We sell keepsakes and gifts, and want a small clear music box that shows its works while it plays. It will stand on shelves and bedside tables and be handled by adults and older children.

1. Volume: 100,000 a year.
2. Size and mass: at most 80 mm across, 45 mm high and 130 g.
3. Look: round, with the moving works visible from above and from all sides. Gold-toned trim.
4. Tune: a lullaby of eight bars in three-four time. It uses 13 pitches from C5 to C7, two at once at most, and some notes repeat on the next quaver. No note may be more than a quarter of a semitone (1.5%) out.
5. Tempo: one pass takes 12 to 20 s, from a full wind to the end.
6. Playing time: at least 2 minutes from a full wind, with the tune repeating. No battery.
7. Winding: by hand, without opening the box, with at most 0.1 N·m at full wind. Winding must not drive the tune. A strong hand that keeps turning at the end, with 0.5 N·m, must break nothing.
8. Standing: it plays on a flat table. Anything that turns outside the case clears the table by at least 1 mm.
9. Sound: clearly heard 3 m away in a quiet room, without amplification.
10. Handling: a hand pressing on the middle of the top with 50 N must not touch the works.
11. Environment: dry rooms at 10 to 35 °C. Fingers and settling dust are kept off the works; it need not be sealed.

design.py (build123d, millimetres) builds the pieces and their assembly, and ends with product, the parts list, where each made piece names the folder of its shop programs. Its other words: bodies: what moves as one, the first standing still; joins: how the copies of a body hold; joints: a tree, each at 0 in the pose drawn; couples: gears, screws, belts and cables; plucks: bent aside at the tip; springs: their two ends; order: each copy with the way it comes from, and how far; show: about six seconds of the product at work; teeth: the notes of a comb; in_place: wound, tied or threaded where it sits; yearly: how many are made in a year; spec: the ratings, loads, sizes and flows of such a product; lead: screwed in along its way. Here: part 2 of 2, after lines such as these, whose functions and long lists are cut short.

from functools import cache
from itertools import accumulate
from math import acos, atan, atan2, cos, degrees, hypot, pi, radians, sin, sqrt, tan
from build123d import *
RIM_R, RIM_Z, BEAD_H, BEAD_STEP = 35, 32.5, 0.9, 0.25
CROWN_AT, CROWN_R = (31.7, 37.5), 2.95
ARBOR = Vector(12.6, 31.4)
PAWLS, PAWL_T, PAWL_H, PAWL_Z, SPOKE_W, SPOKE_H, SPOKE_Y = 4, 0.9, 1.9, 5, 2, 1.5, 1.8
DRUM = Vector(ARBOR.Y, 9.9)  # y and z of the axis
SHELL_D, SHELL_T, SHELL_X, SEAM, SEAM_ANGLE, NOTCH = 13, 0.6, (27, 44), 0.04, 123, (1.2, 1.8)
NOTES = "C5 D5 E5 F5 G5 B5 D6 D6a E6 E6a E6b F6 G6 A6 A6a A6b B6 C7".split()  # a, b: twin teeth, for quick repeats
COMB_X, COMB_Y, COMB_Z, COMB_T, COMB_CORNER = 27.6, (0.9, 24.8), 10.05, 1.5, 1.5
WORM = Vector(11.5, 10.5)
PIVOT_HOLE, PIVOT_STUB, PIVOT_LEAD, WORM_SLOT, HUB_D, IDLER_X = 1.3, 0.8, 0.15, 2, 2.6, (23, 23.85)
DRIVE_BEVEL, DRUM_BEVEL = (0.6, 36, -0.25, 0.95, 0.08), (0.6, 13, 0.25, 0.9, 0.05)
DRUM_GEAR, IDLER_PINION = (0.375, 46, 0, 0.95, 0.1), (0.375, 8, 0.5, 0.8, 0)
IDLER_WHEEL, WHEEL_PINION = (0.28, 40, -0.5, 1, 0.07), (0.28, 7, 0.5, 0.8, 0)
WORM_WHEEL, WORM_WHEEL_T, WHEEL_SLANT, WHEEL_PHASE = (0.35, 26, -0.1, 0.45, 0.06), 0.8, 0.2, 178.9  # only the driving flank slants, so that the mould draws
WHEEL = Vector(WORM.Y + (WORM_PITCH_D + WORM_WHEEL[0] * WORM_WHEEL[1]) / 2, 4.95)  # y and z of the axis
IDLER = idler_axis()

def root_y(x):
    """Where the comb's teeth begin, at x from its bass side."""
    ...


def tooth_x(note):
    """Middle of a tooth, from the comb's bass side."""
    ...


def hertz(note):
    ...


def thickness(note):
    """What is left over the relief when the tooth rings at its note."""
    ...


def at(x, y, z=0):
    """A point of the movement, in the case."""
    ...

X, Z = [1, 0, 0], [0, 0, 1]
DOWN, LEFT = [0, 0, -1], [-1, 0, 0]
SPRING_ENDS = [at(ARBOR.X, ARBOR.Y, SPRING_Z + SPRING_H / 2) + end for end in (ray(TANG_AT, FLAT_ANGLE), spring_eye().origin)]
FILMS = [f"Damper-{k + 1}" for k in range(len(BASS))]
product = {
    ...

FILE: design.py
    "bodies": {
        "frame": ["Case-1"],
        "drive bevel": ["Drive bevel-1", "Spring washer-1"],
        "arbor": ["Arbor-1", "Ratchet-1", "Key-1"],
        "drum": ["Drum shell-1", "Geared cap-1", "Plain cap-1"],
        "intermediate": ["Intermediate gear-1"],
        "worm wheel": ["Worm wheel-1"],
        "governor": ["Worm-1", "Rotor-1"],
    },

    "joins": [
        ["Rim-1", "Case-1", "press"],
        ["Rim-1", "Case-1", "glue"],  # a drop at each rib, since the two mouldings scatter by as much as the ribs grip
        ["Bedplate-1", "Spring housing-1", "stake"],
        ["Bedplate-1", "Pivot screw-1", "stake"],  # screwed in; the fork is squeezed on its thread, and no head is upset
        ["Brake cup-1", "Governor bracket-1", "stake"],  # by heat
        ["Geared cap-1", "Drum shell-1", "press"],
        ["Plain cap-1", "Drum shell-1", "press"],
        ["Rotor-1", "Worm-1", "press"],
        *[[film, "Comb-1", "glue"] for film in FILMS],
    ],
    "joints": [
        {"name": "play", "type": "hinge", "on": "frame", "moves": "drive bevel", "at": at(ARBOR.X, ARBOR.Y, PAWL_Z / 2), "axis": DOWN},
        {"name": "wind", "type": "hinge", "on": "drive bevel", "moves": "arbor", "at": at(ARBOR.X, ARBOR.Y, PAWL_Z / 2), "axis": Z},
        {"name": "drum", "type": "hinge", "on": "frame", "moves": "drum", "at": at(sum(SHELL_X) / 2, DRUM.X, DRUM.Y), "axis": LEFT},
        {"name": "intermediate", "type": "hinge", "on": "frame", "moves": "intermediate", "at": at(IDLER_X[1], IDLER.X, IDLER.Y), "axis": X},
        {"name": "worm wheel", "type": "hinge", "on": "frame", "moves": "worm wheel", "at": at(WORM.X, WHEEL.X, WHEEL.Y), "axis": LEFT},
        {"name": "governor", "type": "hinge", "on": "frame", "moves": "governor", "at": at(WORM.X, WORM.Y, WHEEL.Y), "axis": DOWN},
    ],
    "couples": [
        {"follows": "drum", "drive": "play", "ratio": DRIVE_BEVEL[1] / DRUM_BEVEL[1], "between": ["Geared cap-1", "Drive bevel-1"]},
        {"follows": "intermediate", "drive": "drum", "ratio": DRUM_GEAR[1] / IDLER_PINION[1], "between": ["Intermediate gear-1", "Geared cap-1"]},
        {"follows": "worm wheel", "drive": "intermediate", "ratio": IDLER_WHEEL[1] / WHEEL_PINION[1], "between": ["Worm wheel-1", "Intermediate gear-1"]},
        {"follows": "governor", "drive": "worm wheel", "ratio": WORM_WHEEL[1], "between": ["Worm-1", "Worm wheel-1"]},
    ],
    "plucks": [["Comb-1", "Drum shell-1"], *[[film, "Drum shell-1"] for film in FILMS],
               ["Drive bevel-1", "Ratchet-1"]],  # the pawls bend aside in winding only; in playing the ratchet drives them
    "springs": [{"copy": "Mainspring-1", "from": ["frame", SPRING_ENDS[1]], "to": ["arbor", SPRING_ENDS[0]]}],
    "teeth": [{"note_hz": round(hertz(note)), "root": at(COMB_X + tooth_x(note), root_y(tooth_x(note)), COMB_Z + COMB_T - thickness(note) / 2),
               "tip": at(COMB_X + tooth_x(note), COMB_Y[1], COMB_Z + COMB_T - thickness(note) / 2)} for note in NOTES],
    "order": [
        {"group": "movement", "steps": [
            {"put": ["Bedplate-1"]},
            {"group": "motor", "steps": [  # built in the upturned housing, where the slit is seen to take the spring's tang
                {"put": ["Spring housing-1"]},
                {"put": ["Mainspring-1"], "in_place": "wound"},  # greased, with the arbor's bearings and the pawls
                {"put": ["Arbor-1"], "from": DOWN, "travel": 22},
                {"put": ["Spring washer-1"], "from": DOWN, "travel": 18},
                {"put": ["Ratchet-1"], "from": DOWN, "travel": 18},
                {"put": ["Drive bevel-1"], "from": DOWN, "travel": 18},
            ]},
            {"put": ["@motor"], "from": Z, "travel": 22},
            {"group": "governor", "steps": [
                {"put": ["Governor bracket-1"]},
                {"put": ["Brake cup-1"], "path": [[0, 0, -1.8], [-20, 0, 0]]},
                {"group": "fly", "steps": [{"put": ["Worm-1"]}, {"put": ["Rotor-1"], "from": Z, "travel": 6}]},
                {"put": ["@fly"], "path": [[0, 0, -4.4], [0, 20, 0]]},  # a jig holds it until its foot is in the bedplate
                {"put": ["Worm wheel-1"], "path": [[0.8, 0, 0], [0, 0.8, 0.4], [0, 0, 2.6], [7, 0, 0], [0, 0, 14]],
                 "lead": 82, "at": at(WORM.X, WHEEL.X, WHEEL.Y)},  # it turns a little as it slides along the worm's groove
                {"put": ["Intermediate gear-1"], "path": [[0.75, 0, 0], [0, 12, 8]]},
            ]},
            {"put": ["@governor"], "from": Z, "travel": 22},  # a drop of clock oil on the worm and on each pivot
            {"put": ["Bracket screw-1"], "from": Z, "travel": 22},
            {"group": "drum", "steps": [
                {"put": ["Drum shell-1"]},
                {"put": ["Geared cap-1"], "from": LEFT, "travel": 8},
                {"put": ["Plain cap-1"], "from": X, "travel": 8},
            ]},
            {"put": ["@drum"], "path": [[0.7, 0, 0], [0, 14, 19]]},
            {"put": ["Pivot screw-1"], "from": X, "travel": 10},
            {"group": "comb", "steps": [{"put": ["Comb-1"]}, {"put": FILMS, "from": DOWN, "travel": 3}]},
            {"put": ["@comb"], "path": [[0, -2, 0], [0, 0, 12]]},  # set to the pins with the spring wound, which holds the drum to one side of its bearing
            {"put": ["Comb screw-1", "Comb screw-2"], "from": Z, "travel": 12},
        ]},
        {"put": ["Case-1"]},
        {"put": ["@movement"], "from": Z, "travel": 35},
        {"put": ["Mounting screw-1", "Mounting screw-2", "Mounting screw-3"], "from": DOWN, "travel": 18},
        {"put": ["Key-1"], "from": DOWN, "travel": 12},
        {"put": ["Window-1"], "from": Z, "travel": 10},
        {"put": ["Rim-1"], "from": Z, "travel": 10},
    ],
    "spec": {"size": [2 * RIM_R, 2 * RIM_R, CROWN_AT[1] + CROWN_R], "grams": 100,
             "loads": [{"joint": "play", "newton_metres": 0.085}, {"joint": "wind", "newton_metres": 0.5}]},  # the full spring, with a margin; a hand that winds on
    "show": [{"move": {"wind": 360}, "seconds": 1.5}, {"move": {"play": 130}, "seconds": 5, "steady": True}],
}
